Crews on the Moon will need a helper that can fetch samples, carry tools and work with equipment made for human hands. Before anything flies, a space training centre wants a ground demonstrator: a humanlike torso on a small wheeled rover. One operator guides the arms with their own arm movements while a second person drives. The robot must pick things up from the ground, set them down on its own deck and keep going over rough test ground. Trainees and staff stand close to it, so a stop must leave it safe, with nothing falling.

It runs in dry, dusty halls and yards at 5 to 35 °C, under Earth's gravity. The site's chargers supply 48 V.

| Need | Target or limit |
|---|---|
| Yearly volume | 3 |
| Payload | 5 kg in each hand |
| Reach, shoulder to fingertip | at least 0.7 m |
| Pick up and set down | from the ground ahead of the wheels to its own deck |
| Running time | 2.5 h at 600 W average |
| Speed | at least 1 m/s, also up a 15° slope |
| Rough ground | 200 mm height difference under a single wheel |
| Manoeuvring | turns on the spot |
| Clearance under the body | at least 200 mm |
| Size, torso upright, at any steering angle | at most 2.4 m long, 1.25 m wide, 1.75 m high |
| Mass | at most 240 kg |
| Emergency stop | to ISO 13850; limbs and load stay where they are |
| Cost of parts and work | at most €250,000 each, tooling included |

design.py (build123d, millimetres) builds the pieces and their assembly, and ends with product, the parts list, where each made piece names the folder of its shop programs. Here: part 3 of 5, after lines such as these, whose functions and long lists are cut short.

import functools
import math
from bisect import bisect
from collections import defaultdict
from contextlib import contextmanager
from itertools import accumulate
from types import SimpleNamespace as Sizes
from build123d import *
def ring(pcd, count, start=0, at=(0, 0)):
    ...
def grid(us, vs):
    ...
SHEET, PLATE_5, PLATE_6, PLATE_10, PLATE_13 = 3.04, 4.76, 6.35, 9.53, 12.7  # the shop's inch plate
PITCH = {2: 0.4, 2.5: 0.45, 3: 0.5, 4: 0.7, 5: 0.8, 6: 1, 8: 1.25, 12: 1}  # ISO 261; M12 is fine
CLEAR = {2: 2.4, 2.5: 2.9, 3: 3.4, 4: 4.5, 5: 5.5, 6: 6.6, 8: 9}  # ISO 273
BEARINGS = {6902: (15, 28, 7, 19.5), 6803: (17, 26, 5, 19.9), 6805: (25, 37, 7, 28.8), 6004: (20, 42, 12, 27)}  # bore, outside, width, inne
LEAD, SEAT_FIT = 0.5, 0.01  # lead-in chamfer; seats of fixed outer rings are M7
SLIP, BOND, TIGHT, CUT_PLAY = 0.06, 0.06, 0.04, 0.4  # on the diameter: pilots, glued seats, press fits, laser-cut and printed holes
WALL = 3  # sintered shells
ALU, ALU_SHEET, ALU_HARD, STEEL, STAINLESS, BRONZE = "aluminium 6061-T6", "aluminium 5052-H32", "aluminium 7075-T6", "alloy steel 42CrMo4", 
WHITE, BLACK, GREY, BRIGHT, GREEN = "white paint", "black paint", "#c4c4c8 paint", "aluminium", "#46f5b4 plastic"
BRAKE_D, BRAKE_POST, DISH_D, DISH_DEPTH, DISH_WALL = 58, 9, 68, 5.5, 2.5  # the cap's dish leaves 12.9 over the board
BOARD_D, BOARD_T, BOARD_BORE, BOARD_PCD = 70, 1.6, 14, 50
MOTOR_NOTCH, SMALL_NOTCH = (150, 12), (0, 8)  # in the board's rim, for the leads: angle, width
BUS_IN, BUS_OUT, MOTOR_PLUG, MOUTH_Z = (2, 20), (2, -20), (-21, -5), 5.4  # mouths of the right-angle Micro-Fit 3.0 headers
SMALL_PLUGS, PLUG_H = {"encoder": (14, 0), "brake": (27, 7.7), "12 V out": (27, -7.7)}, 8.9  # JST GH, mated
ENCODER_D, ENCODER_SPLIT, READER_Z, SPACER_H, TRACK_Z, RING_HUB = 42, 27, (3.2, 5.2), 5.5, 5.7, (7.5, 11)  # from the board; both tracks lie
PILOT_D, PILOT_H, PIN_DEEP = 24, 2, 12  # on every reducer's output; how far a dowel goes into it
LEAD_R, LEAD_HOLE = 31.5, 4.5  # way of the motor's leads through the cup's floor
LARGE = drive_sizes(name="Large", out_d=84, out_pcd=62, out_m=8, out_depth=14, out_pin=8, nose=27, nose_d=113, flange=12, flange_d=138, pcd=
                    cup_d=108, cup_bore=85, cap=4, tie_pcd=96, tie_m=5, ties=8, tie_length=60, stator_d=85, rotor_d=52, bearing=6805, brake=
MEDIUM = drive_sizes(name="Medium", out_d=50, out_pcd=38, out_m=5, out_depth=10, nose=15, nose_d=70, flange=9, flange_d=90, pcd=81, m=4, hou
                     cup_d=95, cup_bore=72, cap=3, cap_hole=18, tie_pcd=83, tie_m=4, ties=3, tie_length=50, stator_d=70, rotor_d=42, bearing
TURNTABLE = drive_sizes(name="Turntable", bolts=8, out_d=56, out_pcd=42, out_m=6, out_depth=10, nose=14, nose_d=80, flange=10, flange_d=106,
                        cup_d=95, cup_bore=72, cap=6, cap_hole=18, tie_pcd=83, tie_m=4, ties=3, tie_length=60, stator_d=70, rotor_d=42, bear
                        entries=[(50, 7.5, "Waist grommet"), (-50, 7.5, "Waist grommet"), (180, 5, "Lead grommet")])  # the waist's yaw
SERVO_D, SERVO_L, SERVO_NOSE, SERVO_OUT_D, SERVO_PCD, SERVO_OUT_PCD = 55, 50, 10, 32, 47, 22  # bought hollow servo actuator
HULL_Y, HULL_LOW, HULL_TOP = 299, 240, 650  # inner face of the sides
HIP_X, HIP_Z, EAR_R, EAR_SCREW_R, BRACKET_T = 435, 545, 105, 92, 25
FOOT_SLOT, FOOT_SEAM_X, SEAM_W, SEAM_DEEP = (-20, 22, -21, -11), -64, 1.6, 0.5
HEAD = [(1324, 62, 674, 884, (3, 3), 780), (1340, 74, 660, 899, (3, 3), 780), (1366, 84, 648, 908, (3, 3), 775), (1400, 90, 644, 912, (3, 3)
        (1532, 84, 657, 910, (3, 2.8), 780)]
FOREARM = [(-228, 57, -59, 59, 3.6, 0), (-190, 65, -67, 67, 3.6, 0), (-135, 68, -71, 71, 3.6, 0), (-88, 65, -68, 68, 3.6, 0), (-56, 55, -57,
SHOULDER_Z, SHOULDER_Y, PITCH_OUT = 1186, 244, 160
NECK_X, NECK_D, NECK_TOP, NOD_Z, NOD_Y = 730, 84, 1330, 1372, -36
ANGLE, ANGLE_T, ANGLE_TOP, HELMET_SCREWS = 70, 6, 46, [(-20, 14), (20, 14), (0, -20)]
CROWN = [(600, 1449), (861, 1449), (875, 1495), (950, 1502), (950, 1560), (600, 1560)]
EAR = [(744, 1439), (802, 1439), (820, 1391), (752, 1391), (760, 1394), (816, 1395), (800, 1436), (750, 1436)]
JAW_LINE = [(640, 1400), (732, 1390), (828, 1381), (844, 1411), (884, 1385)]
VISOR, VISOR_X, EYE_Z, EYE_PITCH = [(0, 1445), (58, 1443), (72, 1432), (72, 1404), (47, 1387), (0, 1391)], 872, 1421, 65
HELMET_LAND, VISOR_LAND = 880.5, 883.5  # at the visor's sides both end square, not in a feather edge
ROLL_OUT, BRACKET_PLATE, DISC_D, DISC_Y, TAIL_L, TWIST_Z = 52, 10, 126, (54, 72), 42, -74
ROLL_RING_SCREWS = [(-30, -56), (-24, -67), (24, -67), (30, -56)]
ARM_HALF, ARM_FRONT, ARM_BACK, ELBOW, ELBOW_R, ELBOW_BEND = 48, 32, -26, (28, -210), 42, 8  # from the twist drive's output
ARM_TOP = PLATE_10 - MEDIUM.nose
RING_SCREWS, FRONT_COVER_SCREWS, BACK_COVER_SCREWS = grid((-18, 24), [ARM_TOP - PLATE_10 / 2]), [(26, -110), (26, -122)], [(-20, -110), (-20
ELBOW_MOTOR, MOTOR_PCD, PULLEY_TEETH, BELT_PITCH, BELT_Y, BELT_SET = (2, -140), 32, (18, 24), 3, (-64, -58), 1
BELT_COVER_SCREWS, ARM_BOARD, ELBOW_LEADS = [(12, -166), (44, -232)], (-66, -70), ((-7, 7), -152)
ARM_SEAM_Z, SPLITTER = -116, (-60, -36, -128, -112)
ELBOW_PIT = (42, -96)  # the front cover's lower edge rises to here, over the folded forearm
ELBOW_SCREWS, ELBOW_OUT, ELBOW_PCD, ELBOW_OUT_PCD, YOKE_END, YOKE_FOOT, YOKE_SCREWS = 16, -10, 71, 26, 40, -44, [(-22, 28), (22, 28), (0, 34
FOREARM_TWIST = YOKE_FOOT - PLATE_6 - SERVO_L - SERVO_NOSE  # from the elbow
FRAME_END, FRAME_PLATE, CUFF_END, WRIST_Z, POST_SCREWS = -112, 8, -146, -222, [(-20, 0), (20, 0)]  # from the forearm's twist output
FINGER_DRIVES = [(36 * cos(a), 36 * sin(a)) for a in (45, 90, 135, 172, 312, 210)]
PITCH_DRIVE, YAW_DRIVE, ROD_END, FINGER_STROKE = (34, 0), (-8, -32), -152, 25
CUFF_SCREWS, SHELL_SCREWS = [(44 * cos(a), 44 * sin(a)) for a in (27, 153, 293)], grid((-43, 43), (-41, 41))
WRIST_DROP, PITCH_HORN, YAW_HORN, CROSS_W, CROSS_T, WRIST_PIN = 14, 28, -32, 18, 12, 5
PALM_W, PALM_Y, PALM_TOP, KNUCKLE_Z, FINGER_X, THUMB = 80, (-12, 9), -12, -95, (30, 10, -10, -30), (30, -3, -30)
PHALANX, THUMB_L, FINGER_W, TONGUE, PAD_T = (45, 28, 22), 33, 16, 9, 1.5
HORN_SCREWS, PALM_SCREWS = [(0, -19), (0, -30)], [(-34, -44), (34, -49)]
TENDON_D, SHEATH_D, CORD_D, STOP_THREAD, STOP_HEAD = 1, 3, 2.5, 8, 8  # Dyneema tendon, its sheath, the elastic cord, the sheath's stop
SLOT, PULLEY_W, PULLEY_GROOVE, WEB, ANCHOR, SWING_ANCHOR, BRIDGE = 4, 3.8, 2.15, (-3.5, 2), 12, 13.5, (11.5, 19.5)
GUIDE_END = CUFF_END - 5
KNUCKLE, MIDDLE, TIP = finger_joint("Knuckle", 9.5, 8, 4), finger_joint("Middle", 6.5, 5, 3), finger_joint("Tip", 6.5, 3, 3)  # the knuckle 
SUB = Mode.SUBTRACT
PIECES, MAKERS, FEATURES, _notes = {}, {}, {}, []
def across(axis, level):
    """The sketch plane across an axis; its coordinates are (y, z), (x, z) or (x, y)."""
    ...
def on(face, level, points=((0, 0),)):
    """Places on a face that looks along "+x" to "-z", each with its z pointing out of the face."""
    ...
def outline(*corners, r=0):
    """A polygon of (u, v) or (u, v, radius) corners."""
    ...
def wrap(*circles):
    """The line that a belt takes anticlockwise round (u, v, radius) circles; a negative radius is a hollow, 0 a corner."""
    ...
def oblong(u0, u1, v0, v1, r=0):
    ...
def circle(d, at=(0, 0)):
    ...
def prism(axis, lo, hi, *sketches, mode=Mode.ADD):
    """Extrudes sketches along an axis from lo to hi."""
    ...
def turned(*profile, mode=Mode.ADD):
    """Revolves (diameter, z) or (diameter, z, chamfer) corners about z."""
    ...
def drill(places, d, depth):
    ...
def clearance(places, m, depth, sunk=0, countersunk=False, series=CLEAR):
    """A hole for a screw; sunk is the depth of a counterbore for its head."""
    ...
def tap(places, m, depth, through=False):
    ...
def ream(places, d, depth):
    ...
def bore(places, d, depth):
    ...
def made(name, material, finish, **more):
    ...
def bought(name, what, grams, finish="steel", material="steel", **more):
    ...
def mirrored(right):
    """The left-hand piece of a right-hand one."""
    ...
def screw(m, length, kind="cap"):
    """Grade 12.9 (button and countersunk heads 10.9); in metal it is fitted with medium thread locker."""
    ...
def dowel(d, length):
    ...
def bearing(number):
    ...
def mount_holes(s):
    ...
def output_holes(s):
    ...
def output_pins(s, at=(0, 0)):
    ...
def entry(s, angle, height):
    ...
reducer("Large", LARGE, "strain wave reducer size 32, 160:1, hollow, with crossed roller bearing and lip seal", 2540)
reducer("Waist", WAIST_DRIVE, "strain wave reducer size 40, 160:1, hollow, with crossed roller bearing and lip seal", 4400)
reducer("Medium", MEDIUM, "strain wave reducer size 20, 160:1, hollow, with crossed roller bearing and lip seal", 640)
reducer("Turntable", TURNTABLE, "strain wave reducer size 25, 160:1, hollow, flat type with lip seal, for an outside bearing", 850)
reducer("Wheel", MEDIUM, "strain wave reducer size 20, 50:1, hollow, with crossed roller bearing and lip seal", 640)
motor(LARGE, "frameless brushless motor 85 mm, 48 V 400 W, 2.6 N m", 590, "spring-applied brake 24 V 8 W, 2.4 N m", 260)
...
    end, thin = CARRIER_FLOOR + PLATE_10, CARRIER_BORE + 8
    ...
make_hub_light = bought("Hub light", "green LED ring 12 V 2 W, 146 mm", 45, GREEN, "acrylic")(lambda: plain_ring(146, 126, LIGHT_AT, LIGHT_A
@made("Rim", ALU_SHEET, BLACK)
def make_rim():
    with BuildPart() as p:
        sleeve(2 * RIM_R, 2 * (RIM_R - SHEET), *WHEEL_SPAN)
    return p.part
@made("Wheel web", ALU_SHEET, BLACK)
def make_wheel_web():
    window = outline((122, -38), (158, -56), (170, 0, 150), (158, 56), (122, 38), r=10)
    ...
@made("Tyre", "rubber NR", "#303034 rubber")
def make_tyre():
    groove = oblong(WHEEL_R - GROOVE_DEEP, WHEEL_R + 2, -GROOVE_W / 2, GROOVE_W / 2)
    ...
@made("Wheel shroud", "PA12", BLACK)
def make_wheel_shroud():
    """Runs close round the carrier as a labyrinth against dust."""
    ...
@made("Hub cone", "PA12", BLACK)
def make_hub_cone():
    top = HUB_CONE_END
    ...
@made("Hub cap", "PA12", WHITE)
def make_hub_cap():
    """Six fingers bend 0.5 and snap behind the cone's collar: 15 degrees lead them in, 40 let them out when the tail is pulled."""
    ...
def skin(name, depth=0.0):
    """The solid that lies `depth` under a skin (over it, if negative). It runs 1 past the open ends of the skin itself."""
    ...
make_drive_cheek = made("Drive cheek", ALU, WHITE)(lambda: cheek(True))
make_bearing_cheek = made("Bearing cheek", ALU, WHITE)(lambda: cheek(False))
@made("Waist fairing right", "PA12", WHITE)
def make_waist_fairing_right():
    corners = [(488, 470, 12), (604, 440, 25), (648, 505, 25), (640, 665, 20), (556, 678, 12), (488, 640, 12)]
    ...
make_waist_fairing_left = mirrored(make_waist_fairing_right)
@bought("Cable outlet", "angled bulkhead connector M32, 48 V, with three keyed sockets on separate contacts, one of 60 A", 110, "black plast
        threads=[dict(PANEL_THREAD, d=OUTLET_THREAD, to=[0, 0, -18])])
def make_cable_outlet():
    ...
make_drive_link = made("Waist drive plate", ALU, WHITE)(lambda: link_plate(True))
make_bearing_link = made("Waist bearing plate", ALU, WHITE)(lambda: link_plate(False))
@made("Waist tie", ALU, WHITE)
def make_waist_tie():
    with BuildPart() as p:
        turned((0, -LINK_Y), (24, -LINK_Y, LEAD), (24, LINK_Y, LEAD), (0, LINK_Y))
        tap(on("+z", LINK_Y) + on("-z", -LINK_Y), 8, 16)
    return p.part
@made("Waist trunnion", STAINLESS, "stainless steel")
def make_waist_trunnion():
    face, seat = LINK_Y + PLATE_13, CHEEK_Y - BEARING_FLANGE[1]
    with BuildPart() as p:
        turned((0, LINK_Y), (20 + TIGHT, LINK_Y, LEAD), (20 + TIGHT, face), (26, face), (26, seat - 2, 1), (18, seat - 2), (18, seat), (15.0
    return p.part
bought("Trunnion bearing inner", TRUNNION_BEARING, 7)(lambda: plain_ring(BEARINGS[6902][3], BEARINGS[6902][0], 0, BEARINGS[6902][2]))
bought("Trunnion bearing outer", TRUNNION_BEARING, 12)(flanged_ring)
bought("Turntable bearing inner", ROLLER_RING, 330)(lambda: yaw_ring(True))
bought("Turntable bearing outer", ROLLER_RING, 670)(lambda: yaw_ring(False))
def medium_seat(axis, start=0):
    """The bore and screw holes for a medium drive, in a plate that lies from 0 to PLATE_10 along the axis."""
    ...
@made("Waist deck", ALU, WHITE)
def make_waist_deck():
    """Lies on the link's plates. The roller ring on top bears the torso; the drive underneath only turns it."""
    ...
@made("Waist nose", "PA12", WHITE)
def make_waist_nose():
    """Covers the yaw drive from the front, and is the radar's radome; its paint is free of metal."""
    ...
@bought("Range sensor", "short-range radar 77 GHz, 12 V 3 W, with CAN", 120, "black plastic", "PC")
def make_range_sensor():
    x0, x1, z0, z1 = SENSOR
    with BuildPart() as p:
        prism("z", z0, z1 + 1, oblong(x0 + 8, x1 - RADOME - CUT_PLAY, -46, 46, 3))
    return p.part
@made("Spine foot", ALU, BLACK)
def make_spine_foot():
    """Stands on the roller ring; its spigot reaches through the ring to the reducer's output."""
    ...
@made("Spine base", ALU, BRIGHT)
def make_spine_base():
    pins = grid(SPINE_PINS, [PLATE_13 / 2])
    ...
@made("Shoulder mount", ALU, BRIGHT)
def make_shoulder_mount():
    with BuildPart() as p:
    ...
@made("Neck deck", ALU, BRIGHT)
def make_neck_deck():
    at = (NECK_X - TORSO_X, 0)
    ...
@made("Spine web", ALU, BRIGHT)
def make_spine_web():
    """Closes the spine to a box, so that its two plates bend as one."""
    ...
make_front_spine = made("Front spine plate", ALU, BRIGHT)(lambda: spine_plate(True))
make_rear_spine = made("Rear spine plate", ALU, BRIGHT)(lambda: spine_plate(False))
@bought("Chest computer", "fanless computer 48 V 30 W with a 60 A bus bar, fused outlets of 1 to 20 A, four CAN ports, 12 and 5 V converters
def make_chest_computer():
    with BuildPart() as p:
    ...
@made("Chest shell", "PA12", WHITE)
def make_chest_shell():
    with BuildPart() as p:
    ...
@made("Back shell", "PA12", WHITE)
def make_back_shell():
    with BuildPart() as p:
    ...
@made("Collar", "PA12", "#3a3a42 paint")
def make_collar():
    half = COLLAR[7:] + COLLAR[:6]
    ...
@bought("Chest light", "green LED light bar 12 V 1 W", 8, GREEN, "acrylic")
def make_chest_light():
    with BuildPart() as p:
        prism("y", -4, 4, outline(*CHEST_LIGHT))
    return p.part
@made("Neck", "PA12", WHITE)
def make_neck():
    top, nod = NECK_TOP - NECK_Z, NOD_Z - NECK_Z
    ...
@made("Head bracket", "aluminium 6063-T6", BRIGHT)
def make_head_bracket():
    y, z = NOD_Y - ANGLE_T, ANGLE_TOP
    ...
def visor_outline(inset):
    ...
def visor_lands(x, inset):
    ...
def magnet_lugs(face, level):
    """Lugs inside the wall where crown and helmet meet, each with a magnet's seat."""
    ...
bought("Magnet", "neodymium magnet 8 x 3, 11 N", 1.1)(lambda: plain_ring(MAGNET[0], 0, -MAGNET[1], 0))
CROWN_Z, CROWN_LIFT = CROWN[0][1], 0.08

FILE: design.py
@made("Helmet", "PA12", WHITE)
def make_helmet():
    deck, low = NOD_Z + ANGLE_TOP, HEAD[0][0]
    line = outline(*JAW_LINE, *[(x, z - 1.4) for x, z in JAW_LINE[::-1]])
    with BuildPart() as p:
        add(skin("head") - skin("head", WALL))
        add(Solid.extrude(across("y", -100) * line, (0, 200, 0)) - skin("head", 1), mode=SUB)
        add([Solid.extrude(across("z", z) * shape, (0, 0, t)) & skin("head", WALL / 2) for z, t, shape in ((deck, 4, oblong(NECK_X - 30, NECK_X + 30, -100, 100)), (low, 5, oblong(830, 930, -100, 100)))])
        prism("y", -100, 100, outline(*CROWN), outline(*EAR), oblong(600, 690, 1300, 1367, 5), mode=SUB)
        prism("x", 860, 940, visor_outline(0), mode=SUB)
        visor_lands(HELMET_LAND, 0)
        prism("x", 885, 940, *[circle(17, (y, 1471)) for y in (-35, 35)], *[oblong(y - 6, y + 6, 1346, 1362, 5.5) for y in (-28, 28)], circle(7, (0, 1354)), mode=SUB)
        magnet_lugs("+z", CROWN_Z)
        clearance(on("+z", deck + 4, [(NECK_X + u, v) for u, v in HELMET_SCREWS]), 4, 4)
    return p.part


@made("Crown", "PA12", "#16181e paint")
def make_crown():
    with BuildPart() as p:
        add(skin("head") - skin("head", WALL))
        prism("y", -100, 100, Pos(-CUT_PLAY, CROWN_LIFT) * outline(*CROWN), mode=Mode.INTERSECT)
        magnet_lugs("-z", CROWN_Z + CROWN_LIFT)
    return p.part


CAMERA_SCREWS = grid((-12, 12), [EYE_Z])


@made("Visor", "PA12", "#5b6776 paint")
def make_visor():
    with BuildPart() as p:
        prism("x", VISOR_X - 9, 940, Pos(0, -0.25) * visor_outline(0.3))
        add(skin("head", 0.6), mode=Mode.INTERSECT)
        prism("x", VISOR_X, 940, visor_outline(2.5), mode=SUB)
        visor_lands(VISOR_LAND, 2.5)
        prism("x", VISOR_X - 9, VISOR_X, *[oblong(y - 9, y + 9, EYE_Z - 12, EYE_Z + 12, 8) for y in (-EYE_PITCH / 2, EYE_PITCH / 2)], mode=SUB)
        drill(on("-x", VISOR_X - 9, CAMERA_SCREWS), 4, 7)
    return p.part


@bought("Stereo camera", "stereo camera 5 V 2 W, 65 mm base, with microphones", 70, "black plastic", "ABS")
def make_stereo_camera():
    with BuildPart() as p:
        prism("x", -14, 0, oblong(-48, 48, -14, 14, 3))
        prism("x", 0, 7, *[circle(17, (y, 0)) for y in (-EYE_PITCH / 2, EYE_PITCH / 2)])
        clearance(on("-x", -14, [(y, 0) for y, _ in CAMERA_SCREWS]), 3, 14)
    return p.part


# ================================================================ shoulder and upper arm
@made("Shoulder bracket", ALU, "#e4e4e6 paint")
def make_shoulder_bracket():
    """z is the pitch axis, from the drive's output; the ear at +x takes the roll drive's output."""
    reach = SHOULDER_Y - PITCH_OUT
    low, high, face = reach - DISC_Y[1], reach - DISC_Y[0], ROLL_OUT + BRACKET_PLATE
    with BuildPart() as p:
        prism("z", 0, low, circle(60))
        prism("z", low, high, wrap((0, 0, DISC_D / 2), (face, -33, 0), (face, 33, 0)))
        prism("x", ROLL_OUT, face, wrap((0, reach, 38), (-28, high + 8, -8), (-33, high, 0), (-33, low, 0), (33, low, 0), (33, high, 0), (28, high + 8, -8)))
        prism("z", 9, high, circle(52), mode=SUB)
        bore(on("-z", 0), PILOT_D, 9)
        clearance(on("-z", 0, output_holes(MEDIUM)), 5, 9)
        ream(on("+x", face, [(0, reach)]), PILOT_D, BRACKET_PLATE)
        clearance(on("+x", face, ring(MEDIUM.out_pcd, 6, 30, (0, reach))), 5, BRACKET_PLATE)
        drill(on("+x", face, ring(MEDIUM.out_pcd + 4, 6, 0, (0, reach))), 6, BRACKET_PLATE)
    return p.part


ROLL_RING_X = ROLL_OUT - MEDIUM.nose


@made("Roll ring", ALU, BRIGHT)
def make_roll_ring():
    with BuildPart() as p:
        prism("x", 0, PLATE_10, wrap((0, 0, MEDIUM.housing_d / 2 + 1), (-35, TWIST_Z + 3, 3), (35, TWIST_Z + 3, 3)))
        medium_seat("x")
        clearance(on("+x", PLATE_10, ROLL_RING_SCREWS), 6, PLATE_10)
    return p.part


@made("Shoulder saddle", ALU, BRIGHT)
def make_shoulder_saddle():
    """Stands on the twist drive's output; the cable comes in through the slot at the back."""
    top = -MEDIUM.housing_d / 2 - 1.5
    with BuildPart() as p:
        prism("z", TWIST_Z, top, outline((-42, -38, 24), (ROLL_RING_X, -38), (ROLL_RING_X, 38), (-42, 38, 24)))
        prism("z", TWIST_Z + 9, top, circle(52), oblong(-43, 0, -8, 8), mode=SUB)
        tap(on("+x", ROLL_RING_X, ROLL_RING_SCREWS), 6, 12)
        bore(on("-z", TWIST_Z), PILOT_D, 9)
        clearance(on("-z", TWIST_Z, ring(MEDIUM.out_pcd, 6, 30)), 5, 9)
    return p.part


@made("Shoulder tail", ALU, BRIGHT)
def make_shoulder_tail():
    """A deep cap for the roll drive, with room for the arm's plugs."""
    s, end = MEDIUM, MEDIUM.z_cup - TAIL_L
    with BuildPart() as p:
        turned((s.cup_bore - 4, s.z_cup + 2), (s.cup_bore - SLIP, s.z_cup + 2, LEAD), (s.cup_bore - SLIP, s.z_cup), (s.cup_d, s.z_cup, 1), (s.cup_d, end, 1), (32, end, 1), (32, end + 3), (s.cup_bore - 4, end + 3))
        clearance(on("-z", end, ring(s.tie_pcd, s.ties)), 4, TAIL_L, sunk=TAIL_L - s.cap)
    return p.part


@made("Twist ring", ALU, BRIGHT)
def make_twist_ring():
    with BuildPart() as p:
        prism("z", 0, PLATE_10, outline((-50, -ARM_HALF, 24), (50, -ARM_HALF, 20), (50, ARM_HALF, 20), (-50, ARM_HALF, 24)))
        medium_seat("z", 30)
        spots = [(x, PLATE_10 / 2) for x, _ in RING_SCREWS]
        tap(on("+y", ARM_HALF, spots) + on("-y", -ARM_HALF, spots), 5, 10)
    return p.part


def elbow_screws(at=(0, 0)):
    return ring(ELBOW_PCD, ELBOW_SCREWS, 180 / ELBOW_SCREWS, at)


def arm_plate():
    t = PLATE_6 / 2
    prism("y", -t, t, outline((ARM_FRONT, ARM_TOP), (ARM_BACK, ARM_TOP), (ARM_BACK, -60), (-54, -60), (-54, -100), (ARM_BACK, -100), (ARM_BACK, -186, 30), (-10, -228), (ARM_FRONT, -210), r=2), circle(2 * ELBOW_R, ELBOW))
    clearance(on("+y", t, RING_SCREWS), 5, PLATE_6)
    clearance(on("+y", t, FRONT_COVER_SCREWS + BACK_COVER_SCREWS), 3, PLATE_6)


@made("Outer arm plate", ALU, "#b8b2b4 paint")
def make_outer_arm_plate():
    t = PLATE_6 / 2
    with BuildPart() as p:
        arm_plate()
        drill(on("+y", t, [ELBOW]), 16 + CUT_PLAY, PLATE_6)
        along = math.degrees(math.atan2(ELBOW[1] - ELBOW_MOTOR[1], ELBOW[0] - ELBOW_MOTOR[0]))
        slots = [(12 + CUT_PLAY, ELBOW_MOTOR)] + [(CLEAR[4], at) for at in ring(MOTOR_PCD, 3, 110, ELBOW_MOTOR)]
        prism("y", -t, t, *[wrap(*[(*end, d / 2) for end in ring(2 * BELT_SET, 2, along, at)]) for d, at in slots], mode=SUB)  # the motor slides to tension the belt
        for s in (1, -1):  # either face may be the outer one
            prism("y", s * (t - SEAM_DEEP), s * t, oblong(ARM_BACK, ARM_FRONT, ARM_SEAM_Z - SEAM_W / 2, ARM_SEAM_Z + SEAM_W / 2), mode=SUB)
        tap(on("+y", t, elbow_screws(ELBOW)), 4, PLATE_6, through=True)
        tap(on("+y", t, BELT_COVER_SCREWS), 3, PLATE_6, through=True)
    return p.part


@made("Inner arm plate", ALU, "#d8d8da paint")
def make_inner_arm_plate():
    with BuildPart() as p:
        arm_plate()
        clearance(on("+y", PLATE_6 / 2, ring(16, 6, 0, ELBOW)), 3, PLATE_6)
    return p.part


def cover_bosses(spots, y0):
    for face, s in (("+y", 1), ("-y", -1)):
        prism("y", s * y0, s * ARM_HALF, *[circle(10, at) for at in spots])
        drill(on(face, s * ARM_HALF, spots), 4, 7)


@made("Arm front cover", "PA12", GREY)
def make_arm_front_cover():
    top, low, x = -MEDIUM.nose - 0.5, -128, 21
    with BuildPart() as p:
        prism("z", low, top, outline((x, -ARM_HALF), (51.5, -ARM_HALF, 19), (51.5, ARM_HALF, 19), (x, ARM_HALF)))
        prism("z", low, top, circle(MEDIUM.housing_d + 1.5), mode=SUB)
        prism("z", low, top - 3, oblong(0, 49, 2.5 - ARM_HALF, ARM_HALF - 2.5, 17), mode=SUB)
        prism("y", -ARM_HALF, ARM_HALF, outline((ARM_FRONT, low), (*ELBOW_PIT, 8), (60, ELBOW_PIT[1]), (60, low)), mode=SUB)
        cover_bosses(FRONT_COVER_SCREWS, 37)
    return p.part


@made("Arm back cover", "PA12", GREY)
def make_arm_back_cover():
    """The box behind the upper arm holds the elbow's board."""
    top, half = -MEDIUM.nose - 6, ARM_HALF
    with BuildPart() as p:
        prism("y", -half, half, outline((-15, top), (-76, top, 4), (-76, -122, 6), (-30, -174, 4), (-15, -174)))
        prism("y", WALL - half, half - WALL, outline((-14, top - WALL), (-73, top - WALL), (-73, -121), (-29, -171), (-14, -171)), mode=SUB)
        prism("z", -104.5, top, circle(MEDIUM.housing_d + 1.5), mode=SUB)
        prism("z", -180, -160, oblong(-22, -10, -37, 37), mode=SUB)
        prism("y", -half, half, circle(47, ELBOW_MOTOR), mode=SUB)
        cover_bosses(BACK_COVER_SCREWS, 38)
        posts = ring(BOARD_PCD, 3, 90, (0, ARM_BOARD[1]))
        prism("x", -74, ARM_BOARD[0], *[circle(8, at) for at in posts])
        drill(on("+x", ARM_BOARD[0], posts), 4, 7)
        prism("x", -80, -36, *[circle(8, (y, ELBOW_LEADS[1])) for y in ELBOW_LEADS[0]], mode=SUB)
    return p.part


@bought("Hand fuse", "plug-in splitter for 48 V, control rail and CAN, with two fuses of 5 A", 12, "black plastic", "PA6")
def make_hand_fuse():
    with BuildPart() as p:
        prism("y", -5, 5, oblong(*SPLITTER, 2))
    return p.part


ELBOW_REDUCER = "strain wave reducer size 17, 120:1, with input shaft, crossed roller bearing and lip seals"

@bought("Elbow reducer", ELBOW_REDUCER, 400)
def make_elbow_reducer():
    back = -ARM_HALF - ELBOW_OUT
    with BuildPart() as p:
        turned((44.1, -1), (62, -1, LEAD), (62, back + 12), (79, back + 12), (79, back), (15.9, back), (15.9, back - 3), (8.1, back - 3), (8.1, back + 4), (44.1, back + 4))
        clearance(on("-z", back, elbow_screws()), 4, 12)
    return p.part


@bought("Elbow reducer output", ELBOW_REDUCER, 200)
def make_elbow_reducer_output():
    with BuildPart() as p:
        turned((0, PILOT_H), (14 - SLIP, PILOT_H, LEAD), (14 - SLIP, 0), (44, 0, LEAD), (44, -33), (42, -33), (42, -16), (0, -16))
        tap(on("+z", 0, ring(ELBOW_OUT_PCD, 6)), 4, 10)
    return p.part


def flat_shaft(d, z0, z1):
    """Cuts the flat that a pulley's bore takes."""
    prism("z", z0, z1, oblong(d / 2 - 0.5, d, -d, d), mode=SUB)


PULLEY_Z = [y - ELBOW_OUT for y in BELT_Y]


@bought("Elbow wave generator", ELBOW_REDUCER, 80)
def make_elbow_wave_generator():
    with BuildPart() as p:
        turned((0, -25), (41.8, -25), (41.8, -33), (8, -33), (8, PULLEY_Z[0] - 1), (0, PULLEY_Z[0] - 1))
        flat_shaft(8, PULLEY_Z[0] - 1, PULLEY_Z[1] + 2)
    return p.part


ELBOW_DRIVE = "brushless motor 45 mm, 48 V 150 W, 0.35 N m, with battery-free multi-turn absolute SPI encoder and spring-applied brake 24 V 4 W"


@bought("Elbow motor", ELBOW_DRIVE, 480, BLACK)
def make_elbow_motor():
    face = -ARM_HALF - ELBOW_OUT
    with BuildPart() as p:
        turned((6.1, face - 2), (12, face - 2), (12, face), (45, face, LEAD), (45, face + 82, 2), (0, face + 82), (0, face + 20.1), (6.1, face + 20.1))
        tap(on("-z", face, ring(MOTOR_PCD, 3)), 4, 8)
    return p.part


@bought("Elbow motor shaft", ELBOW_DRIVE, 8)
def make_elbow_motor_shaft():
    with BuildPart() as p:
        prism("z", PULLEY_Z[0] - 1, 20 - ARM_HALF - ELBOW_OUT, circle(6))
        flat_shaft(6, PULLEY_Z[0] - 1, PULLEY_Z[1] + 2)
    return p.part


def pulley_r(teeth):
    return teeth * BELT_PITCH / math.tau - 0.38


def pulley(teeth, shaft):
    r = pulley_r(teeth)
    with BuildPart() as p:
        prism("z", PULLEY_Z[0] - 1, PULLEY_Z[1] + 1, circle(2 * r))
        prism("z", PULLEY_Z[0] - 0.2, PULLEY_Z[1] + 0.2, *[circle(1.9, at) for at in ring(2 * r - 0.5, teeth)], mode=SUB)
        for z, way in zip(PULLEY_Z, (-1, 1)):
            prism("z", z + 0.2 * way, z + way, circle(2 * r + 3))  # flanges
        prism("z", PULLEY_Z[0] - 1, PULLEY_Z[1] + 1, circle(shaft + 0.04) - oblong(shaft / 2 - 0.48, shaft, -shaft, shaft), mode=SUB)
    return p.part


bought("Motor pulley", "flanged toothed pulley HTD 3M, 18 teeth, D bore 6", 4, "aluminium", "aluminium")(lambda: pulley(PULLEY_TEETH[0], 6))
bought("Reducer pulley", "flanged toothed pulley HTD 3M, 24 teeth, D bore 8", 7, "aluminium", "aluminium")(lambda: pulley(PULLEY_TEETH[1], 8))


@bought("Elbow belt", "toothed belt HTD 213-3M-6", 2.5, "black rubber", "rubber")
def make_elbow_belt():
    loop = lambda out: wrap((*ELBOW_MOTOR, pulley_r(PULLEY_TEETH[0]) + out), (*ELBOW, pulley_r(PULLEY_TEETH[1]) + out))
    with BuildPart() as p:
        prism("y", -3, 3, loop(1.4))
        prism("y", -3, 3, loop(0), mode=SUB)
    return p.part


@made("Belt cover right", "PA12", "#b0989a paint")
def make_belt_cover_right():
    shape = lambda out: wrap((*ELBOW_MOTOR, 21 + out), (ELBOW[0] - 2, ELBOW[1] + 4, 32 + out))
    with BuildPart() as p:
        prism("y", -14, 0, shape(2))
        chamfer(p.edges().group_by(Axis.Y)[0], 1.5)
        prism("y", -15, -14, shape(-7) - shape(-10))  # rib
        prism("y", -15, -14, circle(34, (ELBOW[0] - 2, ELBOW[1] + 4)))  # boss over the pulley
        prism("y", -11.5, 0, shape(0), mode=SUB)
        prism("y", -11.5, 0, *[circle(10, at) for at in BELT_COVER_SCREWS])
        drill(on("-y", -15, BELT_COVER_SCREWS), 7, 1)
        clearance(on("-y", -14, BELT_COVER_SCREWS), 3, 14, sunk=3)
    return p.part


make_belt_cover_left = mirrored(make_belt_cover_right)


@made("Elbow yoke", ALU, BRIGHT)
def make_elbow_yoke():
    """z is the elbow's axis, from the reducer's output; x points down the forearm."""
    length, foot = YOKE_END - ELBOW_OUT, -YOKE_FOOT
    with BuildPart() as p:
        prism("z", 0, length, wrap((0, 0, 38), (foot, -29, 0), (foot, 29, 0)))
        bore(on("+z", length), BEARINGS[6805][1] - SEAT_FIT, BEARINGS[6805][2])
        prism("z", 8, length, circle(34.5), mode=SUB)
        ream(on("-z", 0), 14, 8)
        clearance(on("-z", 0, ring(ELBOW_OUT_PCD, 6)), 4, 8)
        tap(on("+x", foot, [(u, v - ELBOW_OUT) for u, v in YOKE_SCREWS]), 5, 11)
    return p.part


@made("Elbow trunnion", ALU_HARD, BRIGHT)
def make_elbow_trunnion():
    low = YOKE_END - BEARINGS[6805][2]
    with BuildPart() as p:
        turned((0, low), (25.01, low, LEAD), (25.01, YOKE_END), (28, YOKE_END), (28, ARM_HALF, LEAD), (0, ARM_HALF))
        tap(on("+z", ARM_HALF, ring(16, 6)), 3, 8)
    return p.part


# ================================================================ forearm
@made("Forearm flange right", ALU, BRIGHT)
def make_forearm_flange_right():
    with BuildPart() as p:
        prism("z", -PLATE_6, 0, circle(86))
        prism("z", -PLATE_6, 0, oblong(-50, 6, -6, 6, 5.9), mode=SUB)
        clearance(on("+z", 0, ring(SERVO_PCD, 4, 45)), 3, PLATE_6, countersunk=True)
        clearance(on("+z", 0, YOKE_SCREWS), 5, PLATE_6)
    return p.part


make_forearm_flange_left = mirrored(make_forearm_flange_right)


@made("Forearm frame right", ALU, BRIGHT)
def make_forearm_frame_right():
    top = FRAME_END + FRAME_PLATE
    with BuildPart() as p:
        turned((10, 0), (37, 0, LEAD), (37, top), (98, top, LEAD), (98, FRAME_END, LEAD), (31, FRAME_END, LEAD), (31, -6), (10, -6))
        clearance(on("+z", 0, ring(SERVO_OUT_PCD, 4, 45)), 4, 6)
        tap(on("-z", FRAME_END, FINGER_DRIVES + [PITCH_DRIVE, YAW_DRIVE]), 12, FRAME_PLATE, through=True)
        tap(on("-z", FRAME_END, POST_SCREWS), 4, FRAME_PLATE, through=True)
        tap(on("-z", FRAME_END, CUFF_SCREWS), 3, FRAME_PLATE, through=True)
        drill(on("+y", 18.5, [(0, -16)]), 10, 37)
    return p.part


make_forearm_frame_left = mirrored(make_forearm_frame_right)
NOSE_THREAD = [{"male": True, "d": 12, "pitch": 1, "from": [0, 0, 0], "to": [0, 0, -FRAME_PLATE]}]
FINGER_DRIVE = "ball screw actuator 19 mm, DC 48 V 10 W, 19:1, 250 N (400 N briefly), with spring-applied brake, position sensor and CAN driver"
WRIST_DRIVE = "ball screw actuator 22 mm, DC 48 V 30 W, 400 N (600 N briefly), with spring-applied brake, position sensor and CAN driver"


def screw_drive(d, length):
    with BuildPart() as p:
        turned((6.1, -FRAME_PLATE), (12, -FRAME_PLATE), (12, 0), (d, 0), (d, length, 1), (0, length), (0, 62), (6.1, 62))
    return p.part


def drive_rod(end):
    prism("z", end, 36, circle(6))


ROD_TIP = ROD_END - FRAME_END - FRAME_PLATE
bought("Finger drive", FINGER_DRIVE, 100, BLACK, threads=NOSE_THREAD)(lambda: screw_drive(19, 90))
bought("Wrist drive", WRIST_DRIVE, 150, BLACK, threads=NOSE_THREAD)(lambda: screw_drive(22, 98))


@bought("Finger rod", FINGER_DRIVE, 12)
def make_finger_rod():
    tip = -FRAME_PLATE - FINGER_STROKE - 4
    with BuildPart() as p:
        drive_rod(tip)
        drill(on("+y", 3, [(0, tip + 2.5)]), 2, 6)  # eye for the tendon
    return p.part


@bought("Pitch rod", WRIST_DRIVE, 18)
def make_pitch_rod():
    with BuildPart() as p:
        drive_rod(ROD_TIP + 7)
        prism("y", -1.95, 1.95, wrap((0, ROD_TIP, 2.2 + 0.6), (2.2, ROD_TIP + 7, 0), (-2.2, ROD_TIP + 7, 0)))
        drill(on("+y", 2, [(0, ROD_TIP)]), 3.04, 4)
    return p.part


@bought("Yaw rod", WRIST_DRIVE, 18)
def make_yaw_rod():
    with BuildPart() as p:
        drive_rod(ROD_TIP + 4)
        prism("z", ROD_TIP - 4, ROD_TIP + 4, oblong(-3, 3, -3, 3))
        tap(on("+x", 3, [(0, ROD_TIP)]), 3, 6, through=True)
    return p.part


SHELL_END, CREASE = FOREARM[0][0] - FOREARM_TWIST, 48  # a crease runs down each corner of the shells
SEAM = [(-2.5, 0), (-2.5, -160), (-4, -200), (-4, -240), (16, -240), (6, -190), (2.5, -150), (2.5, 0)]  # from the elbow


def forearm_shell(sx):
    with BuildPart() as p:
        add(skin("forearm") - skin("forearm", 2.5))
        add([Solid.extrude(across("z", z) * shape, (0, 0, t)) & skin("forearm", 1.2) for z, t, shape in
             [(FOREARM[0][0] + 0.5, 10, circle(18, (x, y))) for x, y in SHELL_SCREWS if x * sx > 0] + [(FOREARM[-1][0] - 3, 2.5, circle(200) - circle(90))]])
        add([(Solid.extrude(across("z", -300) * Rot(0, 0, 90 - 90 * sx + a) * oblong(40, 100, -1, 1), (0, 0, 300)) & skin("forearm", -0.8) & Solid.extrude(across("z", FOREARM[0][0]) * circle(200), (0, 0, FOREARM[-1][0] - FOREARM[0][0])))
             - skin("forearm", 1.2) for a in (-CREASE, CREASE)])
        edge = SEAM[4:] if sx > 0 else SEAM[3::-1]
        prism("y", -90, 90, outline(*edge, (sx * 100, 0), (sx * 100, -240)), mode=Mode.INTERSECT)
        drill(on("-z", FOREARM[0][0] + 0.5, [at for at in SHELL_SCREWS if at[0] * sx > 0]), 4, 7)
    return p.part


make_forearm_front = made("Forearm front shell", "PA12", WHITE)(lambda: forearm_shell(1))
make_forearm_back = made("Forearm back shell", "PA12", WHITE)(lambda: forearm_shell(-1))


@made("Forearm cuff right", "PA12", "#1e1e22 paint")
def make_forearm_cuff_right():
    """The black cuff, with a rib up each side behind the shells' seams. Six tubes lead the sheaths' thrust straight to the finger drives' noses."""
    top, low = SHELL_END + 0.5, CUFF_END
    with BuildPart() as p:
        loft([across("z", z) * oblong(-w, w, 2 - w, w - 2, 24) for z, w in ((low, 48), (top - 0.6, 55))], ruled=True)
        add((Solid.extrude(across("y", -90) * outline((-9, -64), (-9, -226), (21, -226), (9, -150), (9, -64)), (0, 180, 0)) & skin("forearm", 2.8)).moved(Pos(0, 0, -FOREARM_TWIST)) - skin("forearm", 5.3).moved(Pos(0, 0, -FOREARM_TWIST)))
        for s in (1, -1):
            prism("z", top - 4, top + 4, oblong(-9, 14, s * 50, s * 53))
        loft([across("z", z) * oblong(-w, w, 2 - w, w - 2, 22) for z, w in ((low + WALL, 45.5), (top, 52))], ruled=True, mode=SUB)
        prism("z", low + 1, FRAME_END, *[circle(9, at) for at in CUFF_SCREWS])
        mid_wall = loft([across("z", z) * oblong(-w, w, 2 - w, w - 2, 23) for z, w in ((low + 1, 47), (top - 1, 53.5))], ruled=True, mode=Mode.PRIVATE)
        add([Solid.extrude(across("z", low) * circle(11, at), (0, 0, top - low - 2)) & mid_wall for at in SHELL_SCREWS])  # a wall behind each screw's channel
        prism("z", low, top - 6, *[wrap((x, y, 3.7), (1.3 * x, 1.3 * y, 3.7)) for x, y in SHELL_SCREWS], mode=SUB)  # which is open outward
        for d, z in ((13, top - 0.6), (10, top)):
            prism("z", top - 6, z, *[circle(d, at) for at in SHELL_SCREWS])
        prism("z", low, low + WALL, oblong(-28, 42, -13, 13, 3), circle(24, (YAW_DRIVE[0] + 5, YAW_DRIVE[1])), mode=SUB)
        prism("z", GUIDE_END, FRAME_END, *[circle(10.5, at) for at in FINGER_DRIVES])
        drill(on("+z", FRAME_END, FINGER_DRIVES), 7, FINGER_STROKE + 4.5)
        drill(on("-z", GUIDE_END, FINGER_DRIVES), 5, STOP_THREAD)
        drill(on("-z", GUIDE_END, FINGER_DRIVES), 3, 10)
        clearance(on("-z", low, CUFF_SCREWS), 3, FRAME_END - low, sunk=FRAME_END - low - 5)
        clearance(on("-z", low, SHELL_SCREWS), 3, top - low, sunk=top - low - 4)
    return p.part


make_forearm_cuff_left = mirrored(make_forearm_cuff_right)


# ================================================================ wrist and hand
@made("Wrist post", ALU_HARD, BRIGHT)
def make_wrist_post():
    """About the pitch axis."""
    top = FRAME_END - WRIST_Z
    with BuildPart() as p:
        prism("y", -11, 11, outline((-26, top), (-26, top - 6), (-10, top - 6, 5), (-7, 20, 20), (-7, -7, 7), (7, -7, 7), (7, 20, 20), (10, top - 6, 5), (26, top - 6), (26, top)))
        prism("x", -12, 12, oblong(-CROSS_T / 2 - 0.05, CROSS_T / 2 + 0.05, -12, 30, 4), oblong(-6, 6, 42, top - 20, 4), mode=SUB)
        ream(on("+y", 11), WRIST_PIN - 0.02, 22)
        clearance(on("+z", top, POST_SCREWS), 4, 6)
    return p.part


@made("Wrist cross", ALU_HARD, BRIGHT)
def make_wrist_cross():
    w, t = CROSS_W / 2, CROSS_T / 2
    with BuildPart() as p:
        prism("y", -t, t, outline((-w, 7, 6), (-w, -WRIST_DROP - 6, 2), (w, -WRIST_DROP - 6, 2), (w, -4, 2.5), (PITCH_HORN + 4, -4, 4), (PITCH_HORN + 4, 4, 4), (w, 7, 6)))
        for s in (1, -1):
            prism("y", s * 1.95, s * t, oblong(w + 7, 40, -9, 9), mode=SUB)
        ream(on("+y", t), WRIST_PIN + 0.03, CROSS_T)
        ream(on("+x", w, [(0, -WRIST_DROP)]), WRIST_PIN + 0.03, CROSS_W)
        ream(on("+y", 1.95, [(PITCH_HORN, 0)]), 3.03, 3.9)
    return p.part


PITCH_LINK = math.hypot(PITCH_DRIVE[0] - PITCH_HORN, ROD_END - WRIST_Z)
YAW_LINK = ROD_END - WRIST_Z


@made("Pitch link", ALU_HARD, BRIGHT)
def make_pitch_link():
    with BuildPart() as p:
        prism("y", -5, 5, oblong(-4, 4, -4, PITCH_LINK + 4, 3.9))
        prism("x", -4, 4, oblong(-2, 2, -8, 16, 1.6), oblong(-2, 2, PITCH_LINK - 8, PITCH_LINK + 8, 1.6), mode=SUB)
        ream(on("+y", 5, [(0, 0), (0, PITCH_LINK)]), 2.98, 10)
    return p.part


BALL_LINK = "link with two rod ends, M3, 70 mm"


@bought("Yaw link", BALL_LINK, 6)
def make_yaw_link():
    with BuildPart() as p:
        prism("z", 4.5, YAW_LINK - 4.5, circle(3))
        prism("y", -1.2, 1.2, circle(11))
        prism("x", -1.2, 1.2, circle(11, (0, YAW_LINK)))
        with Locations((0, 0, 0), (0, 0, YAW_LINK)):
            Sphere(4.03, mode=SUB)
    return p.part


@bought("Yaw link ball", BALL_LINK, 1.5)
def make_yaw_link_ball():
    with BuildPart() as p:
        Sphere(4)
        prism("z", -5, 5, circle(4.4))
        prism("z", -5, 5, circle(3.1), mode=SUB)
    return p.part


@made("Yaw horn", ALU_HARD, BRIGHT)
def make_yaw_horn():
    """x points out of the back of the hand."""
    root, tip = -PALM_Y[0], -YAW_HORN - 5
    with BuildPart() as p:
        prism("y", -4, 4, outline((root, -35), (root + 6, -35), (root + 6, -13, 3), (tip, 2, 3), (tip, WRIST_DROP + 4), (tip - 5, WRIST_DROP + 4), (tip - 5, 4, 3), (root, -11)))
        clearance(on("-x", root, HORN_SCREWS), 4, 6)
        tap(on("+x", tip, [(0, WRIST_DROP)]), 3, 5, through=True)
    return p.part


TENDON_Y, STOP_WALL, SWING_WALL = THUMB[1] + KNUCKLE.lever, KNUCKLE_Z + KNUCKLE.fork + STOP_THREAD, THUMB[0] - KNUCKLE.fork - STOP_THREAD  # the sheaths end at these walls
CORD_GROOVE, CORD_DEEP = 26, 3  # in the palm's back; each ends in a hole for the cord's ferrule


@made("Palm right", ALU_HARD, "#cfc9b8 paint")
def make_palm_right():
    """Its ears end square at the back, as heels that stop the knuckles at straight; two steps at the front let them close."""
    w, lug, end, slot, g = PALM_W / 2, CROSS_W / 2 + 0.05, KNUCKLE_Z - KNUCKLE.neck, TONGUE / 2 + 0.05, SLOT / 2
    (back, front), (tx, pin_y, tz) = PALM_Y, THUMB
    with BuildPart() as p:
        prism("y", back, front, outline((-w, end, 1), (w, end), (w, PALM_TOP, 2), (lug + 6, PALM_TOP, 3), (lug + 6, 5), (lug, 5), (lug, PALM_TOP, 2.5), (-lug, PALM_TOP, 2.5), (-lug, 5), (-lug - 6, 5),
                                        (-lug - 6, PALM_TOP, 3), (-w + 8, PALM_TOP, 6), (-w, -34, 10)))
        prism("y", back, -6, oblong(-30, 30, PALM_TOP + 4, 10), mode=SUB)
        prism("y", 6, front, oblong(-30, 30, PALM_TOP, 10), mode=SUB)
        prism("y", back, front, *[oblong(x - slot, x + slot, end - 5, KNUCKLE_Z + KNUCKLE.fork, 2.5) for x in FINGER_X], oblong(tx - KNUCKLE.fork, w + 5, tz - slot, tz + slot, 2.5), mode=SUB)
        prism("y", pin_y + 8, front, oblong(-w, w, end, KNUCKLE_Z + 12), oblong(tx - 10, w + 5, tz - 12, 0, 2.5), mode=SUB)
        prism("y", pin_y - 1, front, oblong(-w, w, end, KNUCKLE_Z - 5.5), oblong(tx + 5.5, w + 5, tz - 12, 0, 2.5), mode=SUB)
        prism("y", 1, front, outline((-26, -18), (SWING_WALL, -18), (SWING_WALL, -38), (16, -38), (16, -46), (26, -49), (36, -59), (36, STOP_WALL), (-36, STOP_WALL), (-36, -62), (-26, -46), r=2.5), mode=SUB)
        prism("y", back, back + CORD_DEEP, *[oblong(x - g, x + g, KNUCKLE_Z, KNUCKLE_Z + CORD_GROOVE + g, 1.9) for x in FINGER_X], oblong(tx - 22 - g, tx, tz - g, tz + g, 1.9), mode=SUB)
        drill(on("-y", back, grid(FINGER_X, [KNUCKLE_Z + CORD_GROOVE]) + [(tx - 22, tz)]), 3, 10)
        tap(on("-z", KNUCKLE_Z + KNUCKLE.fork, grid(FINGER_X, [TENDON_Y])) + on("+x", tx - KNUCKLE.fork, [(TENDON_Y, tz)]), 4, STOP_THREAD, through=True)
        ream(on("+x", lug + 6), WRIST_PIN - 0.02, 2 * lug + 12)
        ream(on("+x", w, [(pin_y, KNUCKLE_Z)]) + on("-x", -w, [(pin_y, KNUCKLE_Z)]), KNUCKLE.pin - 0.02, w)
        ream(on("+z", PALM_TOP, [THUMB[:2]]), KNUCKLE.pin - 0.02, 30)
        tap(on("-y", back, HORN_SCREWS), 4, 9)
        tap(on("+y", front, PALM_SCREWS), 3, 8)
    return p.part


make_palm_left = mirrored(make_palm_right)


@made("Palm cover right", "PA12", "#8494a2 paint")
def make_palm_cover_right():
    """The sheaths dive in under its heel."""
    face, heel = PALM_Y[1], PALM_Y[1] + 10
    with BuildPart() as p:
        prism("y", face, heel, outline((-31, -16), (19, -16), (19, -43), (40, -43), (40, -81), (-40, -81), (-40, -38), r=4))
        prism("x", -45, 45, outline((face + 4, -90), (heel + 1, -90), (heel + 1, -26), (face + 4, -52, 20)), mode=SUB)
        prism("x", -26, 16.5, outline((face, -60), (heel - 2, -30), (heel - 2, -10), (face, -10)), mode=SUB)
        clearance(on("+y", heel, PALM_SCREWS), 3, 10, sunk=7.5)
    return p.part


make_palm_cover_left = mirrored(make_palm_cover_right)


def phalanx(length, near, far=None):
    """Hangs along -z from its pin, which runs along y; +x is the gripping side. The tendon runs before the web, the elastic cord behind it.

    The fork's ears end square at the back: these heels meet the next segment's shoulders at straight.
    """
    r, w, t, g = near.r, FINGER_W / 2, TONGUE / 2, SLOT / 2
    if far:
        root, end = far.fork - length, -length - far.neck
        side = [(-r, -near.neck), (-far.r, root), (-far.r, end), (far.r, end, far.r), (far.r, root), (r, -near.neck)]
    else:
        side = [(-r, -ANCHOR - 2, 6), (1, -length, 2), (r, -length, 1)]
    with BuildPart() as p:
        prism("y", -w, w, outline((r, r, r), (-r, r, r), *side))
        for s in (1, -1):
            prism("y", s * t, s * w, oblong(-15, 15, -near.neck, 15), mode=SUB)
        ream(on("+y", t), near.pin + 0.03, TONGUE)
        prism("x", -r, r, oblong(-g, g, -near.rim - 2 if far else -ANCHOR - 4.5, 15, 1.9), mode=SUB)
        if far:
            for x0, x1 in ((-r, WEB[0]), (WEB[1], r)):
                prism("x", x0, x1, oblong(-g, g, -length, 0), mode=SUB)
            prism("x", -r, r, oblong(-t - 0.05, t + 0.05, end - 5, root, 2.5), mode=SUB)
        ream(on("+y", w, [(0, -length if far else -ANCHOR)]), (far or near).pin - 0.02, FINGER_W)  # in the tip, tendon and cord are looped round this pin
    return p.part


make_proximal = made("Proximal phalanx", ALU_HARD, BRIGHT)(lambda: phalanx(PHALANX[0], KNUCKLE, MIDDLE))
make_middle = made("Middle phalanx", ALU_HARD, BRIGHT)(lambda: phalanx(PHALANX[1], MIDDLE, TIP))
make_distal = made("Distal phalanx", ALU_HARD, BRIGHT)(lambda: phalanx(PHALANX[2], TIP))


def finger_pulley(j):
    """Runs free on the joint's pin; its groove takes a full turn of the tendon."""
    w, g, root, hole = PULLEY_W / 2, PULLEY_GROOVE / 2, 2 * j.lever - TENDON_D, j.pin + 0.03
    with BuildPart() as p:
        turned((hole, -w), (2 * j.rim, -w), (2 * j.rim, -g), (root, -g), (root, g), (2 * j.rim, g), (2 * j.rim, w), (hole, w))
    return p.part


make_knuckle_pulley = made("Knuckle pulley", BRONZE, BRONZE)(lambda: finger_pulley(KNUCKLE))
make_middle_pulley = made("Middle pulley", BRONZE, BRONZE)(lambda: finger_pulley(MIDDLE))
make_tip_pulley = made("Tip pulley", BRONZE, BRONZE)(lambda: finger_pulley(TIP))


@made("Thumb base", ALU_HARD, BRIGHT)
def make_thumb_base():
    """Swings about z at the palm's edge; the fork at +x takes the thumb. The bridge over the fork holds the thumb's sheath and cord, so the swing pulls neither."""
    j, w, t, g, (under, top) = KNUCKLE, FINGER_W / 2, TONGUE / 2, SLOT / 2, BRIDGE
    r, end, root = j.r, THUMB_L + j.neck, THUMB_L - j.fork
    with BuildPart() as p:
        prism("y", -r, r, outline((j.neck, -r), (end, -r, r), (end, r), (THUMB_L + 2.5, r, 2.5), (THUMB_L + 2.5, top, 2), (root - 3, top, 3), (root - 3, r, 2.5), (j.neck, r)))
        prism("z", -t, t, oblong(-r, j.neck, -r, r))
        prism("z", -r, top, outline((-r, -r, r), (j.neck, -r, 10), (root - 3, -w, 10), (end, -w), (end, w), (root - 3, w, 10), (j.neck, r, 10), (-r, r, r)), mode=Mode.INTERSECT)
        prism("y", -r, r, oblong(-r - 3, SWING_ANCHOR + 4, -g, g, 1.9), mode=SUB)
        prism("z", -r, under, oblong(root, end + 5, -t - 0.05, t + 0.05, 2.5), mode=SUB)
        tap(on("+z", top, [(THUMB_L - j.lever, 0)]), 4, top - under, through=True)
        drill(on("+z", top, [(THUMB_L - 1.5, 0)]), 3, top - under)
        ream(on("+z", t), j.pin + 0.03, TONGUE)
        ream(on("-z", -r, [(SWING_ANCHOR, 0)]), TIP.pin - 0.02, 2 * r)
        ream(on("+y", w, [(THUMB_L, 0)]), j.pin - 0.02, FINGER_W)
    return p.part


@bought("Sheath stop", "cable adjuster M4 with a socket for 3 mm sheath and a polished 1.5 bore", 1.5, "brass", "brass",
        threads=[{"male": True, "d": 4, "pitch": PITCH[4], "from": [0, 0, 0], "to": [0, 0, -STOP_THREAD]}])
def make_sheath_stop():
    with BuildPart() as p:
        turned((1.5, -STOP_THREAD), (4, -STOP_THREAD, 0.3), (4, 0), (6, 0), (6, STOP_HEAD, LEAD), (SHEATH_D + 0.1, STOP_HEAD), (SHEATH_D + 0.1, 2), (1.5, 2))
    return p.part


def pad(length):
    """Bridges the tendon's channel, from 2 past the segment's shoulders."""
    with BuildPart() as p:
        prism("x", 0, PAD_T, oblong(-7, 7, -2 - length, -2, 3))
    return p.part


make_finger_pad = made("Finger pad", "silicone", "dark grey rubber")(lambda: pad(10.5))
make_proximal_pad = made("Proximal pad", "silicone", "dark grey rubber")(lambda: pad(22))


# ================================================================ where the pieces go, and in which order
PLACES, BODIES, STEPS = defaultdict(list), defaultdict(list, hull=[]), [[]]
JOINS, JOINTS, STOPS, COUPLES, LOOPS, DRIVES, CABLES, TOOLS, WHEELS = ([] for _ in range(9))
OUTPUTS = {}  # each joint's reducer output


class Frame:
    """A place on the right front of the robot, mirrored to the rear (sx = -1) or to the left (sy = -1)."""

    def __init__(self, loc=Location(), sx=1, sy=1):
        self.loc, self.sx, self.sy, self.left = loc, sx, sy, sx * sy < 0

    def __mul__(self, other):
        return [self * o for o in other] if isinstance(other, list) else Frame(self.loc * other, self.sx, self.sy)

    def exact(self, *p):
        v = (self.loc * Pos(*p)).position
        return Vector(self.sx * v.X, self.sy * v.Y, v.Z)

    def point(self, x=0, y=0, z=0):
        return [round(v, 4) for v in self.exact(x, y, z)]

    def way(self, x=0, y=0, z=1):
        return [round(v, 7) for v in (self.exact(x, y, z) - self.exact(0, 0, 0)).normalized()]

    def place(self):
        origin = self.exact(0, 0, 0)
        return Plane(origin, x_dir=self.exact(1, 0, 0) - origin, z_dir=self.exact(0, 0, 1) - origin).location


WORLD, FLIP = Frame(), Rot(0, 180, 0)
X, Y, Z, BACK, RIGHT, DOWN = (1, 0, 0), (0, 1, 0), (0, 0, 1), (-1, 0, 0), (0, -1, 0), (0, 0, -1)

def put(name, frames, body, way=Z, travel=120, along=False):
    """One step: copies that come from `way` of their own frame. along: with the step before."""
    names, many = [], isinstance(frames, list)
    for f in frames if many else [frames]:
        title = name if name in PIECES else f"{name} {'left' if f.left else 'right'}"
        PLACES[title].append(f.place())
        names.append(f"{title}-{len(PLACES[title])}")
    BODIES[body] += names
    if along:
        STEPS[-1][-1]["put"] += names
    else:
        STEPS[-1].append({"put": list(names), "from": f.way(*way), "travel": travel})
    return names if many else names[0]


@contextmanager
def group(name, frame, way=Z, travel=250, path=()):
    """What is built aside, and then comes from `way` of the frame, or along a path of moves."""
    STEPS.append([])
    yield
    steps = STEPS.pop()
    how = {"path": [list(frame.exact(*move) - frame.exact(0, 0, 0)) for move in path]} if path else {"from": frame.way(*way), "travel": travel}
    STEPS[-1] += [{"group": name, "steps": steps}, {"put": ["@" + name], **how}]


def join(a, b, how):
    JOINS.append([a, b, how])


def hinge(name, parent, frame, span=None, axis=Z, **more):
    """A joint that moves the body of the same name; mirrored joints turn the mirrored way."""
    turn = [-v if frame.left else v for v in frame.way(*axis)]
    JOINTS.append({"name": name, "type": "hinge", "on": parent, "moves": name, "at": frame.point(), "axis": turn, **({"range": list(span)} if span else {}), **more})


def drive(joint, by, rated, peak, speed, **more):
    DRIVES.append({"joint": joint, "by": list(by), "rated": rated, "peak": peak, "speed": speed, **more})


def fit_dowels(d, length, frames, body, holder, travel=40):
    """Each frame is a dowel's inner end."""
    for pin in put(dowel(d, length), frames, body, travel=travel):
        join(pin, holder, "press")


def fit_bearing(number, frame, shaft_body, seat_body, way=Z, travel=120):
    inner, outer = bearing(number)
    return put(inner, frame, shaft_body, way, travel), put(outer, frame, seat_body, along=True)


def cable(d, *runs, finish="black rubber"):
    """runs: (body, frame, point, point, ...). A point is (x, y, z), or (x, y, z, way) where the cable must run that way."""
    spots = [(body, f, p) for body, f, *points in runs for p in points]
    at, through = [f.exact(*p[:3]) for _, f, p in spots], []
    for k, (body, f, p) in enumerate(spots):
        ahead = sum(((b - a).normalized() for a, b in zip(at[max(k - 1, 0):k + 1], at[max(k - 1, 0) + 1:k + 2])), Vector())
        through.append([body, f.point(*p[:3]), f.way(*p[3]) if len(p) > 3 else [round(v, 4) for v in ahead.normalized()]])
    CABLES.append({"d": d, "finish": finish, "through": through})


RED, WHITE_LEAD, GREY_LEAD, BLUE, YELLOW = "red plastic", "white plastic", "#77797d plastic", "blue plastic", "yellow plastic"
CORES = 1.4


def board_frame(s, f):
    """The board of a drive, its top toward the cap."""
    return f * Pos(0, 0, s.z_board) * FLIP


def fit_board(f, body, length):
    put("Servo board", f, body)
    put(screw(3, length), f * on("+z", BOARD_T, ring(BOARD_PCD, 3)), body)


def to_bus(body, board, plug, *runs):
    """Cores that end in one of the two bus plugs. The plugs are alike and wired in parallel."""
    (x, y), way = plug, (0, math.copysign(1, plug[1]), 0)
    cable(CORES, *runs, (body, board, (x, 0.6 * y, MOUTH_Z, way), (x, y, MOUTH_Z, way)), finish=RED)


def from_cap(body, board, plug, height=DISH_DEPTH + 11.5):
    to_bus(body, board, plug, (body, board, (0, 0.1 * plug[1], height, DOWN)))


def from_tube(body, board, plug):
    to_bus(body, board, plug, (body, board, (0, 0.1 * plug[1], -3, Z)))


def to_motor_plug(body, board, *runs):
    x, y = MOTOR_PLUG
    cable(CORES, *runs, (body, board, (x, y + 9, MOUTH_Z, RIGHT), (x, y, MOUTH_Z, RIGHT)), finish=RED)


def to_small_plug(body, board, name, *runs):
    d, finish = {"encoder": (1.3, YELLOW), "brake": (1, BLUE), "12 V out": (1, RED)}[name]
    cable(d, *runs, (body, board, (*SMALL_PLUGS[name], PLUG_H, DOWN)), finish=finish)


def wire_board(body, board, motor, encoder):
    """Motor, encoder and brake leads come up through the notches in the board's rim."""
    rim, arch = BOARD_D / 2 - 2.3, PLUG_H + 4
    to_motor_plug(body, board, (body, board, motor, (*ring(2 * LEAD_R + 1, 1, MOTOR_NOTCH[0])[0], -0.5, Z)))
    to_small_plug(body, board, "encoder", (body, board, *encoder, (rim, -1.5, 1, Z), (rim, -1.5, PLUG_H - 1, Z), (rim - 5, -1, arch, BACK), (SMALL_PLUGS["encoder"][0] + 4, 0, arch, BACK)))
    to_small_plug(body, board, "brake", (body, board, (27, 7, -BRAKE_POST, Z), (rim, 1.5, 1, Z), (rim, 1.5, PLUG_H, Z), (rim - 2.85, 4.6, arch, (-0.9, 1, 0))))


def fit_drive(joint, s, f, case, output, rating, gear=None, ratio=160, clock=0, cap=None, lined=False):
    """Builds a drive aside and brings it from behind. case, output: the bodies that its housing and its output belong to.

    Leads are threaded first, and their crimped contacts clicked into the plug housings afterwards.
    """
    n, gear, spin, plain = s.name, gear or s.name, joint + " rotor", Frame(f.place())
    board, level = board_frame(s, plain), f * Pos(0, 0, s.z_board)
    rings = ("Turntable motor ring", "Turntable output ring") if s is TURNTABLE else ("Motor encoder ring", "Output encoder ring")
    with group(joint + " drive", f, DOWN):
        housing = put(f"{n} housing", f, case)
        coil = put(f"{n} stator", f, case, DOWN)
        with group(spin, f, DOWN):
            shaft = put(f"{n} shaft", f, spin)
            magnets = put(f"{n} rotor", f, spin, DOWN)
            front = fit_bearing(s.bearing, f * Pos(0, 0, s.z_front), spin, case)
            rear = fit_bearing(s.bearing, f * Pos(0, 0, s.z_rear), spin, case, DOWN)
        put(f"{n} wave washer", f, case, DOWN)
        cup = put(f"{n} cup", f, case, DOWN)
        for angle, height, grommet in s.entries:
            join(put(grommet, plain * entry(s, angle, height), case, travel=15), cup, "glue")
        generator = put(f"{gear} wave generator", f, spin)  # pressed on in the open, with the shaft's shoulder on the anvil
        put(f"{n} brake", f, case, DOWN)
        disc = put(f"{n} brake disc", f, spin, along=True)
        put(screw(3, s.brake + 8), f * on("-z", s.z_floor - s.brake, ring(BOARD_PCD, 3)), case)
        fast = put(rings[0], level, spin, DOWN)
        put(f"{gear} reducer", f, case)
        flexspline = OUTPUTS[joint] = put(f"{gear} reducer output", f * Rot(0, 0, clock), output, along=True)
        tube = put(f"{n} tube", f, output, DOWN)
        if lined:
            join(put(f"{n} liner", f, output, DOWN), tube, "glue")
        slow = put(rings[1], level, output, DOWN)
        put("Encoder reader", level, case, DOWN)
        fit_board(board, case, 14)
        put(cap or f"{n} cap", f, case, DOWN)
        put(screw(s.tie_m, s.tie_length), f * on("-z", s.z_cap, ring(s.tie_pcd, s.ties)), case)
    for a, b in ((coil, housing), (magnets, shaft), (fast, shaft), (tube, flexspline), (slow, tube)):
        join(a, b, "glue")
    for part in (front[0], rear[0], disc, generator):
        join(part, shaft, "press")
    join(front[1], housing, "press")
    hinge(spin, case, f)
    COUPLES.append({"follows": spin, "drive": joint, "ratio": -ratio, "between": [generator, flexspline], "unit": True})
    drive(joint, (coil, magnets), *rating, brake=True)
    start, end = (ring(2 * r, 1, MOTOR_NOTCH[0])[0] for r in (s.lead_r, LEAD_R + 0.5))
    cable(4, (case, board, (*start, s.z_board - s.z_stator[0], Z), (*start, s.z_board - s.z_floor, Z), (*end, -1.5, Z)), finish=RED)  # two cores of 0.75 mm2 a phase, and the thermistor's pair
    wire_board(case, board, (*end, -1.5, Z), [(20.5, -4, -sum(READER_Z) / 2, X), (27, -4, -sum(READER_Z) / 2, X)])


def fit_mount_screws(s, f, body, under, length):
    """Through the link's ring, `under` thick below the heads, and the reducer's flange into the housing."""
    put(screw(s.m, length), f * on("+z", under - s.nose, mount_holes(s)), body)


def fit_output_pins(joint, s, f, body, length):
    """Through the link's slots into the reducer's output, with retaining compound, so that no press force passes the output's bearing."""
    for pin in put(dowel(s.out_pin, length), f * on("+z", -PIN_DEEP, output_pins(s)), body, travel=40):
        join(pin, OUTPUTS[joint], "glue")


def fit_output_screws(s, f, body, under, length):
    put(screw(s.out_m, length), f * on("+z", under, output_holes(s)), body)


def fit_servo(joint, f, case, output, speed, way=DOWN, name="Servo", **more):
    parts = put(f"{name} case", f, case, way), put(f"{name} output", f, output, along=True)
    drive(joint, parts, 10, 25, speed, **more)


CORNERS = {"front right": (1, 1), "front left": (1, -1), "rear right": (-1, 1), "rear left": (-1, -1)}


def hip_frame(corner):
    """The hip's output face, z pointing inboard."""
    return Frame(Location(), *CORNERS[corner]) * on("+y", LARGE.nose - HULL_Y, [(HIP_X, HIP_Z)])[0]
